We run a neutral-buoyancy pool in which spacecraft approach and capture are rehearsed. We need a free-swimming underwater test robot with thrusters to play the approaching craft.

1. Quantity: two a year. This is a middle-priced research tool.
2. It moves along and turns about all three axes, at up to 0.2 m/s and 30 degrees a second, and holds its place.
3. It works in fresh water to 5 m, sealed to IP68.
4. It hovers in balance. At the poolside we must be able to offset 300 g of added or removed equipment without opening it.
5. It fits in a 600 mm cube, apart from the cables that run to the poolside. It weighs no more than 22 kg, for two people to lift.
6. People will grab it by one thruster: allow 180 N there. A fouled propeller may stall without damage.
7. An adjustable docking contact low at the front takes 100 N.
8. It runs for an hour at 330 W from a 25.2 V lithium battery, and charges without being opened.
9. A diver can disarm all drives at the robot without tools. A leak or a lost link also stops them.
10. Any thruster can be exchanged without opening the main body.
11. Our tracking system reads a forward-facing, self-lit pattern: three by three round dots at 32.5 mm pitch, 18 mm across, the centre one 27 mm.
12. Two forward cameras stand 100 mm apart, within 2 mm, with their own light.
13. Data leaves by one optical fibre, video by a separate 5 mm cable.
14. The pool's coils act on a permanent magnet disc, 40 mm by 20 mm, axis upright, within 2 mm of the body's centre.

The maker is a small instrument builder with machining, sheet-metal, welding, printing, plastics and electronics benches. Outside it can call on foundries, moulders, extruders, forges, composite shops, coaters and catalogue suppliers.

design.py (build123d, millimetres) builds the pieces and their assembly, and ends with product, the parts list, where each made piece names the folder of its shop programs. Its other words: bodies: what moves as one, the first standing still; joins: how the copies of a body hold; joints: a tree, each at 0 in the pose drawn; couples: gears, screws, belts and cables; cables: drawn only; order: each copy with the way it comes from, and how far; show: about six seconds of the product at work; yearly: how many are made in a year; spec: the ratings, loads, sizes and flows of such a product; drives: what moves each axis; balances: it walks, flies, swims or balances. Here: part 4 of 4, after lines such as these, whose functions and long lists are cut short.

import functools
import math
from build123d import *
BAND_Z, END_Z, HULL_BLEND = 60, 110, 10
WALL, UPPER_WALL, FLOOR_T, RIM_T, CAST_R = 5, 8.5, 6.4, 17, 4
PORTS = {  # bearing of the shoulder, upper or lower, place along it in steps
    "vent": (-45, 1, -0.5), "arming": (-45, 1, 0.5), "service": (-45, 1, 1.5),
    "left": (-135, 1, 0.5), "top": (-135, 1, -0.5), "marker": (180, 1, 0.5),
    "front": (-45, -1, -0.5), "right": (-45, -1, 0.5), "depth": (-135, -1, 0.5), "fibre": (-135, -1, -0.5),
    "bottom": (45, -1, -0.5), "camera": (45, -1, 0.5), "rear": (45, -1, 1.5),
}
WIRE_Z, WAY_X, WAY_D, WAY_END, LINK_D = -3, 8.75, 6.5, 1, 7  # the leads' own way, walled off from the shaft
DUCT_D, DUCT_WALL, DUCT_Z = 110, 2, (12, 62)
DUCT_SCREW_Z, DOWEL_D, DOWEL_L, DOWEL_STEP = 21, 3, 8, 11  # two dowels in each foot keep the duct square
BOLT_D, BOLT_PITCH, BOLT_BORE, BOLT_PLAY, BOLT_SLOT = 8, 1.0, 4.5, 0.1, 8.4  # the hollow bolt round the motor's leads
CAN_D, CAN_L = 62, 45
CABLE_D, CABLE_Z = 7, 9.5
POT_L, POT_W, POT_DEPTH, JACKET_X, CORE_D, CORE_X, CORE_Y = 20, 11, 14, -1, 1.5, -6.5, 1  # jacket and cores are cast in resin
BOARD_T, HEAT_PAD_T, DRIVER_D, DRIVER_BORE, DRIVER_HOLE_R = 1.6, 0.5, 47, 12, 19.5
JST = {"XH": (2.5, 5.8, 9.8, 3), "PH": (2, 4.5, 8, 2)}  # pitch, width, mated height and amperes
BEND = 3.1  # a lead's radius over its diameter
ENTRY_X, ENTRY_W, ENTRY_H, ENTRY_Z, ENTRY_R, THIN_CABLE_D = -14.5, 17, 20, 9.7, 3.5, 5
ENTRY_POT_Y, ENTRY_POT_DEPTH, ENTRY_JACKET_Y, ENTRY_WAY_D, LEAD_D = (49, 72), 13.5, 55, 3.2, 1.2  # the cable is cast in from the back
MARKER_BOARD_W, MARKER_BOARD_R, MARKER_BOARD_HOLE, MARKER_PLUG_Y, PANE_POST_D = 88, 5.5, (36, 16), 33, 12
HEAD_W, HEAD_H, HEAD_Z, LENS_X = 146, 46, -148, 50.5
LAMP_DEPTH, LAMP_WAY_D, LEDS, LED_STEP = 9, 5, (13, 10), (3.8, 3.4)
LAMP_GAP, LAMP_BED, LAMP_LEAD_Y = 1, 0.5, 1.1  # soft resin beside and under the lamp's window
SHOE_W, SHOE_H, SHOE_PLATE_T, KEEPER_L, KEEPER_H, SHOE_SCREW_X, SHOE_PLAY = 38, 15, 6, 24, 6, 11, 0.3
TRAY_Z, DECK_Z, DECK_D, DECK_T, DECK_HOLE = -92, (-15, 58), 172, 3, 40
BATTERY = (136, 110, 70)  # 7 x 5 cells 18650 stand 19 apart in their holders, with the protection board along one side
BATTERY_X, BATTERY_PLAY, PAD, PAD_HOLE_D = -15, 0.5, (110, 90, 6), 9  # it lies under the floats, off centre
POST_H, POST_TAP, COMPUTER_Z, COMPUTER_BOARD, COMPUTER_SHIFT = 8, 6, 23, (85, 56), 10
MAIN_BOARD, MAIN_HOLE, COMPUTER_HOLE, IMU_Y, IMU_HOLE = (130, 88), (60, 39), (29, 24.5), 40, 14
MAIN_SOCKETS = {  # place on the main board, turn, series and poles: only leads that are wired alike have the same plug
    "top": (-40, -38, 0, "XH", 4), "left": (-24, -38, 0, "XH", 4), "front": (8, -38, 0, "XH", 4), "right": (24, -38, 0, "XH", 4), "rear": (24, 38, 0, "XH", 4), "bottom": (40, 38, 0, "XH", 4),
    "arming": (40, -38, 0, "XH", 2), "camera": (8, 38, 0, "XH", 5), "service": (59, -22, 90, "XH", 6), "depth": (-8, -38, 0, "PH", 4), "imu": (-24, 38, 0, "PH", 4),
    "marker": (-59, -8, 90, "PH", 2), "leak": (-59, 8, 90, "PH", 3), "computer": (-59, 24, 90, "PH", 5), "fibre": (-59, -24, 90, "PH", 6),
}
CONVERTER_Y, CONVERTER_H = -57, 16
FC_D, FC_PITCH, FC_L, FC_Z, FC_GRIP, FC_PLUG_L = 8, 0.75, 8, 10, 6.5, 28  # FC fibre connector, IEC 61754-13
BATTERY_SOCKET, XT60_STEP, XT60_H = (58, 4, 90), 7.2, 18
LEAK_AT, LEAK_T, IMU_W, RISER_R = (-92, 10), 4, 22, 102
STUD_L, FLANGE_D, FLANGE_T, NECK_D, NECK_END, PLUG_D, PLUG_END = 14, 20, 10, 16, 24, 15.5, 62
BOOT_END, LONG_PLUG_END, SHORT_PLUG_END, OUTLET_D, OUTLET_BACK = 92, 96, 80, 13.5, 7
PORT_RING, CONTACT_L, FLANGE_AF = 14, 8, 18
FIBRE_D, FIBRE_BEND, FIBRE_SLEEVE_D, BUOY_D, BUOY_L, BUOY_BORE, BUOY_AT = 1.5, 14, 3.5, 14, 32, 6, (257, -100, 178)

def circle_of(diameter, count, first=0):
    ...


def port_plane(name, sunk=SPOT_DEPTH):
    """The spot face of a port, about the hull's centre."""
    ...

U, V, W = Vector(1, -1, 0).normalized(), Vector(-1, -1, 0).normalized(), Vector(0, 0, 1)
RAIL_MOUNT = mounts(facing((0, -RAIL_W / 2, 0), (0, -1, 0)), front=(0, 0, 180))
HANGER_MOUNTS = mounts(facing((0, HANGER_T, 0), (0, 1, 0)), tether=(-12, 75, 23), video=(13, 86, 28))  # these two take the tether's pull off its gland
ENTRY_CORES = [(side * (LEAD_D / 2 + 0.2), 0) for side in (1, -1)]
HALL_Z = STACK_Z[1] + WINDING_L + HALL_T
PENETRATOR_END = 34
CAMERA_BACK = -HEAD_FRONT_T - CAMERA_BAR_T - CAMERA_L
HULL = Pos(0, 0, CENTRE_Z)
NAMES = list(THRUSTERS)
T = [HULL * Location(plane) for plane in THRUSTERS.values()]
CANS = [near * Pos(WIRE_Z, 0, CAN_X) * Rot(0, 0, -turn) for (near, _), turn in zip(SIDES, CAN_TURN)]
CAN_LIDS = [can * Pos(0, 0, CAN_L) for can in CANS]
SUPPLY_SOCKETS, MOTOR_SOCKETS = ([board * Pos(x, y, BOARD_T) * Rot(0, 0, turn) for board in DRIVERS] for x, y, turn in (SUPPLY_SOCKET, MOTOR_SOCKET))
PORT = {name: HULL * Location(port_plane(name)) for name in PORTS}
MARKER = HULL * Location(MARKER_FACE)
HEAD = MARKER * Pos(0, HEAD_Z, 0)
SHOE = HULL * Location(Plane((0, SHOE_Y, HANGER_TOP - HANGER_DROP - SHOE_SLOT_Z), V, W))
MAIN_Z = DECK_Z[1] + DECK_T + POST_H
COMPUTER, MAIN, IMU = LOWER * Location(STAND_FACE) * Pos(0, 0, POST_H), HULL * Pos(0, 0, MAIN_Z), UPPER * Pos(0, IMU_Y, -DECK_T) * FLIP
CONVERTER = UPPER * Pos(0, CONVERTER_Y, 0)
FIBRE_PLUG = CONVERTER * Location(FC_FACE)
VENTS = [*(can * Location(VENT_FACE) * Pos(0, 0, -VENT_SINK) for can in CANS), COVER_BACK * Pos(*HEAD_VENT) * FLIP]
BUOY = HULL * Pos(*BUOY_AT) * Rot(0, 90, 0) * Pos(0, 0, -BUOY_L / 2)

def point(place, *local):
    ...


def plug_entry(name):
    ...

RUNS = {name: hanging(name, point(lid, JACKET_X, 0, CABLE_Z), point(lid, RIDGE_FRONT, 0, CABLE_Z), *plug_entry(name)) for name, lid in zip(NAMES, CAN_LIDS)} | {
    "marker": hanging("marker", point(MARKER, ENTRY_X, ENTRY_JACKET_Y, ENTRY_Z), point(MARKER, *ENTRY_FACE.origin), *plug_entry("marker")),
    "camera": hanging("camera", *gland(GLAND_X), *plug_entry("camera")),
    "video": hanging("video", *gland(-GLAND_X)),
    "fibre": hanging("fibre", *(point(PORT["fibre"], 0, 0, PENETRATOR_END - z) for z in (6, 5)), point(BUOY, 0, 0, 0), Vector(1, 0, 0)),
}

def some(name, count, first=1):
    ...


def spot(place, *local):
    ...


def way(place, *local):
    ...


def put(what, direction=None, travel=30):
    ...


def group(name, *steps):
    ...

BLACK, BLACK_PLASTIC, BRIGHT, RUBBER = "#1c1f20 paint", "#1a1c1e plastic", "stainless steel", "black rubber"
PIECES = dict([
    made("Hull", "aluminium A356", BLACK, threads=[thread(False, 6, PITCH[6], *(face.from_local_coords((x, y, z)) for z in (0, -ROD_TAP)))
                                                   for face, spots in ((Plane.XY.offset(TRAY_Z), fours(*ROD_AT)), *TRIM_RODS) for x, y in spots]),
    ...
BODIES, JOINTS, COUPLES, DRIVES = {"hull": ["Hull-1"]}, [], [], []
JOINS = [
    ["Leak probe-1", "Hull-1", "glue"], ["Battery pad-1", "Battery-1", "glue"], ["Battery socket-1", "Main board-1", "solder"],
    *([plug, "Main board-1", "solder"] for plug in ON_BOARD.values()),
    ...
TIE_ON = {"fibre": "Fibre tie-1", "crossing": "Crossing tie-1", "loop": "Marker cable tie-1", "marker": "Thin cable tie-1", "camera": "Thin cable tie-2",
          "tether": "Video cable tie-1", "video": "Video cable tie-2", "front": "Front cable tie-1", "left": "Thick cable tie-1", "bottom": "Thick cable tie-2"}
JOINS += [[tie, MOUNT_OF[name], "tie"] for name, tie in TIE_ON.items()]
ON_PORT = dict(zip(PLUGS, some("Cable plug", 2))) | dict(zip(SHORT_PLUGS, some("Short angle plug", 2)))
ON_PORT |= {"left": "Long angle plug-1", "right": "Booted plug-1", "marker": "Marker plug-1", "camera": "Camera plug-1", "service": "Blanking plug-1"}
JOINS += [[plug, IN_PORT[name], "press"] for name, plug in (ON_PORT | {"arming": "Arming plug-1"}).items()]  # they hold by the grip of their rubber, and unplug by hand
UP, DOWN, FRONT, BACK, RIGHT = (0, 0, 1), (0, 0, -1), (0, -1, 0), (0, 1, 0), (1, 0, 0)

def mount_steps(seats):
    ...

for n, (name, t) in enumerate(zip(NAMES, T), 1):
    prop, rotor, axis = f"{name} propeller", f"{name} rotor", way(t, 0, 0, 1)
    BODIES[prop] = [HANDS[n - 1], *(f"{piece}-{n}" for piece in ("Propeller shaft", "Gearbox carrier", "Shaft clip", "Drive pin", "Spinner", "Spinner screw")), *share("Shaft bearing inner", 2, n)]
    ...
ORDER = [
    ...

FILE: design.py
    group("camera head", put("Camera housing-1"), put("@cameras", BACK, 40), put(some("Camera bar screw", 2), BACK, 42),
          put(some("Window O-ring", 2), FRONT, 12), put(some("Lens window", 2), FRONT, 12), put(some("Bezel", 2), FRONT, 10),
          put("Lamp-1", FRONT, 12), {"put": ["Lamp potting-1"], "in_place": "poured"}, put("Lamp window-1", FRONT, 10), put("Lamp frame-1", FRONT, 10),
          group("cover", put("Camera cover-1"), put("Cover O-ring-1", FRONT, 10), put(some("Gland O-ring", 2), BACK, 10), put(some("Camera gland", 2), BACK, 12),
                put(f"Vent O-ring-{len(VENTS)}", BACK, 10), put(f"Vent screw-{len(VENTS)}", BACK, 10)),
          put("@cover", BACK, 10), put(some("Cover screw", 4), BACK, 25),
          put("Hood-1", FRONT, 20), put(some("Hood screw", 2), DOWN, 12), put("Hanger-1", BACK, 60), put(some("Hanger screw", 4), BACK, 12), *mount_steps(HANGER_MOUNTS)),
    group("rail", put("Rail-1"), *mount_steps(RAIL_MOUNT)), put("@rail", DOWN, 10), put("@camera head", FRONT, 100), put(some("Rail screw", 2), DOWN, 30),
    group("shoe", put("Shoe-1"), put("Thumb insert-1", UP, 20), put(some("Plate insert", 2), tuple(U), 10), put("Shoe plate-1", tuple(U), 10), put(some("Shoe screw", 2), tuple(U), 15)), put("@shoe", tuple(V), 45), put("Thumb screw-1", DOWN, 15),
    put("Block float-1", UP, 10), put("Side float-1", (-1, 0, 0), 15), {"put": ["Block tie-1", "Can tie-1"], "in_place": "tied"},
    put("Long float-1", way(PORT["left"], 0, 0, 1), 30),
    *(put(plug, way(PORT[name], 0, 0, 1), 12) for name, plug in ON_PORT.items()), put("Collar float-1", way(PORT["marker"], 0, 0, 1), 25),
    put("Arming plug-1", way(PORT["arming"], 0, 0, 1), 15),
    group("buoy", put("Fibre coupler-1"), put("Buoy-1", RIGHT, 40)), put("@buoy", RIGHT, 40),
    {"put": ["Buoy tie-1", "Collar tie-1", *some("Plug tie", 2), *TIE_ON.values(), "Pair tie-1"], "in_place": "tied"},
]

# ---- Cables
YELLOW, RED, BLUE, GREY, WHITE = "#d9cf2c plastic", "red plastic", "blue plastic", "#3b4143 plastic", "#dfe6dc plastic"
SLEEVES = ((FIBRE_SLEEVE_D, RUBBER, 75, 98), (3, RUBBER, 223, 255), (FIBRE_SLEEVE_D, WHITE, 255, 454), (3, RUBBER, 454, 479))  # on the fibre: diameter, finish, from and to
LEADS = {  # sideways shift and height at which each lead crosses to the main board
    "arming": (0, 90), "service": (0, 90), "left": (0, 90), "top": (0, 90), "marker": (0, 90), "front": (0, 90), "right": (-5, 90), "depth": (5, 90),
    "fibre": (0, 96), "bottom": (0, 90), "rear": (0, 90), "camera": (0, 95), "leak": (0, 90), "imu": (0, 90), "computer": (0, 93),
}


def through(d, finish, stations):
    return {"d": d, "finish": finish, "through": [["hull", [round(v, 2) for v in p], [round(v, 4) for v in heading]] for p, heading in stations]}


def cable(d, finish, *curves):
    steps = lambda curve: 1 if curve.geom_type == GeomType.LINE else math.ceil(curve.length / 10)
    shares = [(curves[0], 0), *((curve, k / steps(curve)) for curve in curves for k in range(1, steps(curve) + 1))]
    return through(d, finish, [(curve @ u, curve % u) for curve, u in shares])


def sleeve(d, finish, wire, start, end):
    steps = math.ceil((end - start) / 8)
    return through(d, finish, [(wire @ u, wire % u) for u in ((start + (end - start) * k / steps) / wire.length for k in range(steps + 1))])


def laid(d, finish, place, *corners, bend=BEND):
    """A lead in straight runs and even bends."""
    corners = [point(place, *corner) for corner in corners]
    runs = [(b - a).normalized() for a, b in zip(corners, corners[1:])]
    stations = [(corners[0], runs[0])]
    for corner, a, b in zip(corners[1:], runs, runs[1:]):
        half = math.radians(a.get_angle(b)) / 2
        if half > 0.02:
            reach, bulge = bend * d * math.tan(half), bend * d * (1 / math.cos(half) - 1)
            stations += [(corner - a * reach, a), (corner + (b - a).normalized() * bulge, (a + b).normalized()), (corner + b * reach, b)]
    return through(d, finish, [*stations, (corners[-1], runs[-1])])


def core_of(jacket, name, side, start):
    """A core that enters the jacket after its own start, and ends on its contact in the plug."""
    entry, inward = plug_entry(name)
    end = laid(start["d"], start["finish"], Pos(), entry, entry + inward * OUTLET_D / 2, point(PORT[name], 2 * side, 0, NECK_END - CONTACT_L))
    return start | {"through": start["through"] + jacket["through"][1:-1] + end["through"]}


def to_board(name, *corners):
    """A lead of two pairs in the hull: it rises beside the decks, crosses under the lid and drops into its socket."""
    shift, height = LEADS[name]
    corners = [Vector(corner) for corner in corners]
    if corners[-1].Z < DECK_Z[1]:
        corners.append(Vector(corners[-1].X, corners[-1].Y, MAIN_Z).rotate(Axis.Z, shift))
    plan = Vector(corners[-1].X, corners[-1].Y)
    outward = plan.normalized()
    corners.append(outward * min(plan.length, DECK_D / 2) + W * height)
    x, y, turn, series, _ = MAIN_SOCKETS[name]
    pitch, _, high, _ = JST[series]
    beside, row = W.cross(outward) * 1.1, Vector(pitch / 2, 0).rotate(Axis.Z, turn)
    row *= math.copysign(1, row.dot(beside))
    return [laid(2, finish, HULL, *(corner + beside * side for corner in corners), *(Vector(x, y, z) + row * side for z in (height, MAIN_Z + BOARD_T + high)))
            for side, finish in ((-1, RED), (1, BLUE))]


# Rails: battery 25.2 V (29.4 V charged), 20 A, by two 3.5 mm leads to the XT60 and a 15 A fuse on the main board.
#   Drives, 25.2 V 15 A: through the relay, a 3 A fuse for each thruster and six 5 A bulkheads to the yellow cables (supply pair and CAN pair).
#     The controller charges this rail through 44 ohm before it closes the relay, and won't arm if the rail is live beforehand.
#     Each motor, 1.2 A rated, has its DRV8313 bridge in the can; shunt and comparator hold it to 2.4 A, and to 1.2 A after two seconds of stall.
#     Three phase wires and five Hall wires pass the hollow bolt. A driver sleeps unless the main board calls it every 0.1 s. The motors have no brakes.
#   Keyed, 25.2 V 3 A: through a 3 A fuse and the red arming plug to the relay's coil and the controller, so pulling that plug stops every drive twice over.
#     It feeds both cameras and, over a MOSFET, the lamp (camera cable), and the converter. The service port charges the battery through a diode, and is dead from inside.
#   5 V 3 A from the converter: computer (1.6 A, serial lead) and, over a MOSFET, the marker (0.25 A, marker cable).
#   3.3 V 0.8 A: controller, inertial unit and depth sensor (I2C), leak probe (analogue input), fibre converter (serial).
#   The fibre runs from its converter on top of the upper deck, by a slack loop that lets this deck come out with it, through the penetrator
#     to its coupler in the buoy; it goes on from there, and the video cable from where it ends here, to the tank's side.
# Each twisted pair is drawn as one core
CABLES = []
MOTOR_LEADS = ((LEAD_D, RED), (LEAD_D, YELLOW), (LEAD_D, BLUE), *[(0.8, GREY)] * 5)
XH_PITCH, _, XH_HIGH, _ = JST["XH"]
for name, t, can, lid, supply, motor in zip(NAMES, T, CANS, CAN_LIDS, SUPPLY_SOCKETS, MOTOR_SOCKETS):
    jacket = cable(CABLE_D, YELLOW, *RUNS[name])
    CABLES.append(jacket)
    for side, finish in ((-1, RED), (1, BLUE)):  # a loop of slack lets the lid lie beside the can
        pins, high, lane = point(lid.inverse() * supply, side * XH_PITCH, 0, XH_HIGH), side - 9, side * CORE_Y
        CABLES.append(core_of(jacket, name, side, laid(
            CORE_D, finish, lid, pins, (pins.X, pins.Y, high), (-16, pins.Y, high), (-16, -12, high), (CORE_X, -12, high), (CORE_X, lane, high), (CORE_X, lane, CABLE_Z), (JACKET_X, lane, CABLE_Z))))
    for k, ((d, finish), (u, v)) in enumerate(zip(MOTOR_LEADS, circle_of(BOLT_BORE - LEAD_D - 0.1, len(MOTOR_LEADS), 202.5))):  # their loop turns about 6 below the can's rim
        pin, high = point(can.inverse() * motor, (k - 3.5) * XH_PITCH, 0, XH_HIGH), CAN_L - 6 - u
        _, y, z = point(t.inverse() * can, u, v, 0)
        CABLES.append(laid(d, finish, Pos(), *(point(can, *corner) for corner in (pin, (pin.X, pin.Y, high), (u, v, high))), *(point(t, WAY_X + WIRE_Z - z, y, to) for to in (z, HALL_Z))))

for name in PORTS:
    if name in MAIN_SOCKETS and name != "fibre":
        CABLES += to_board(name, *(port_plane(name).from_local_coords((0, 0, -STUD_L - run)) for run in (0, 13)))
COMPUTER_EDGE = point(HULL.inverse() * COMPUTER, COMPUTER_SHIFT + COMPUTER_BOARD[0] / 2, 0, BOARD_T / 2)
FIBRE_IN, FIBRE_END = port_plane("fibre").from_local_coords((0, 0, -STUD_L - 13)), point(HULL.inverse() * FIBRE_PLUG, 0, 0, FC_PLUG_L - FC_GRIP)
FIBRE_LOOP = [(-45, -112, 20), (48, -112, 20), (48, -117, -30), (0, -122, -30), (0, -122, FIBRE_END.Z)]  # between the decks and the front wall

CABLES += [
    laid(FIBRE_D, YELLOW, HULL, port_plane("fibre").from_local_coords((0, 0, PENETRATOR_END - 6)), FIBRE_IN, (FIBRE_IN.X, FIBRE_IN.Y, -20), *FIBRE_LOOP, FIBRE_END, bend=FIBRE_BEND),
    *to_board("fibre", point(HULL.inverse() * CONVERTER, 0, 0, CONVERTER_H)),
    *to_board("leak", (*LEAK_AT, FLOOR_T - END_Z + LEAK_T), (*LEAK_AT, TRAY_Z + 20)),
    *to_board("imu", *((0, y, DECK_Z[1] - 8) for y in (IMU_Y + IMU_W / 2, RISER_R))),
    *to_board("computer", COMPUTER_EDGE, (COMPUTER_EDGE.X, math.sqrt(RISER_R ** 2 - COMPUTER_EDGE.X ** 2), COMPUTER_EDGE.Z)),
]
for side, finish in ((-1, RED), (1, RUBBER)):
    x, y, cells = BATTERY_SOCKET[0], BATTERY_SOCKET[1] + side * XT60_STEP / 2, TRAY_Z + BATTERY[2] - 10
    CABLES.append(laid(3.5, finish, HULL, (BATTERY_X + BATTERY[0] / 2, y, cells), (RISER_R, y, cells), (RISER_R, y, 74), (80, y, 101), (x, y, 101), (x, y, MAIN_Z + BOARD_T + XT60_H)))

pocket = CAMERA_BACK - 10
jacket = cable(THIN_CABLE_D, GREY, *RUNS["marker"])
CABLES += [
    cable(THIN_CABLE_D, YELLOW, *RUNS["camera"]), cable(THIN_CABLE_D, RUBBER, *RUNS["video"]),
    laid(2, GREY, HEAD, (-LENS_X, 8, CAMERA_BACK), (-LENS_X, 8, pocket), (LENS_X, 8, pocket), (LENS_X, 8, CAMERA_BACK)),
    *(laid(LEAD_D, finish, HEAD, (0, y, -LAMP_DEPTH), (0, y, pocket), (LENS_X, y - 8, pocket), (LENS_X, y - 8, CAMERA_BACK)) for y, finish in ((-LAMP_LEAD_Y, RED), (LAMP_LEAD_Y, RUBBER))),
    jacket,
    *(core_of(jacket, "marker", side, laid(LEAD_D, finish, MARKER, *((ENTRY_X + x, y, ENTRY_Z) for y in (MARKER_PLUG_Y + 2, ENTRY_JACKET_Y))))
      for (x, _), side, finish in zip(ENTRY_CORES, (1, -1), (RED, RUBBER))),
    cable(FIBRE_D, YELLOW, *RUNS["fibre"], Line(point(BUOY, 0, 0, 0), point(BUOY, 0, 0, BUOY_L / 2))),
    *(sleeve(d, finish, Wire(RUNS["fibre"]), start, end) for d, finish, start, end in SLEEVES),
]

product = {
    "name": "Underwater six-thruster test robot",
    "yearly": 2,
    "pieces": PIECES,
    "bodies": BODIES,
    "joins": JOINS,
    "joints": JOINTS,
    "couples": COUPLES,
    "drives": DRIVES,
    "cables": CABLES,
    "order": ORDER,
    "balances": True,
    "show": [{"light": True, "seconds": 0.4}, *({"move": {f"{name} propeller": 360 * turns for name, turns in zip(NAMES, total)}, "seconds": 1.2} for total in (
        (0, 0, 2, -2, 0, 0),  # dive
        (2, 2, 2, -2, 0, 0),  # yaw toward the target
        (4, 0, 2, -2, -2, 2),  # close in along the camera's view
        (4, 0, 3, -1, -1, 3),  # level out
        (2, 2, 1, 1, 1, 1)))],  # brake and hover
    # It displaces 18.7 litres. Trim discs and floats leave it about 20 g of lift, with its mass centred within 0.5 mm of its buoyancy; the discs on the flanks trim it by 370 g either way, and leave it level.
    "spec": {
        "grams": 17500,
        "volts": 25.2, "watts": 330, "run_hours": 1, "ip": 68,  # in fresh water, to 5 m
        "loads": [
            *({"joint": f"{name} propeller", "newton_metres": 0.4} for name in NAMES),  # a fouled propeller stalls the motor
            {"on": "Duct-1", "newtons": 180, "way": UP, "at": spot(T[0], -DUCT_D / 2, 0, DUCT_SCREW_Z)},  # lifted out of the tank by one thruster
            {"on": "Duct-3", "newtons": 180, "way": UP, "at": spot(T[2], 0, DUCT_D / 2, DUCT_Z[1])},  # or by the outer rim of an upright duct
            {"on": "Shoe-1", "newtons": 100, "way": list(-V), "at": spot(SHOE, 0, 0, SHOE_H / 2)},  # a hand or a hard docking
        ],
    },
}
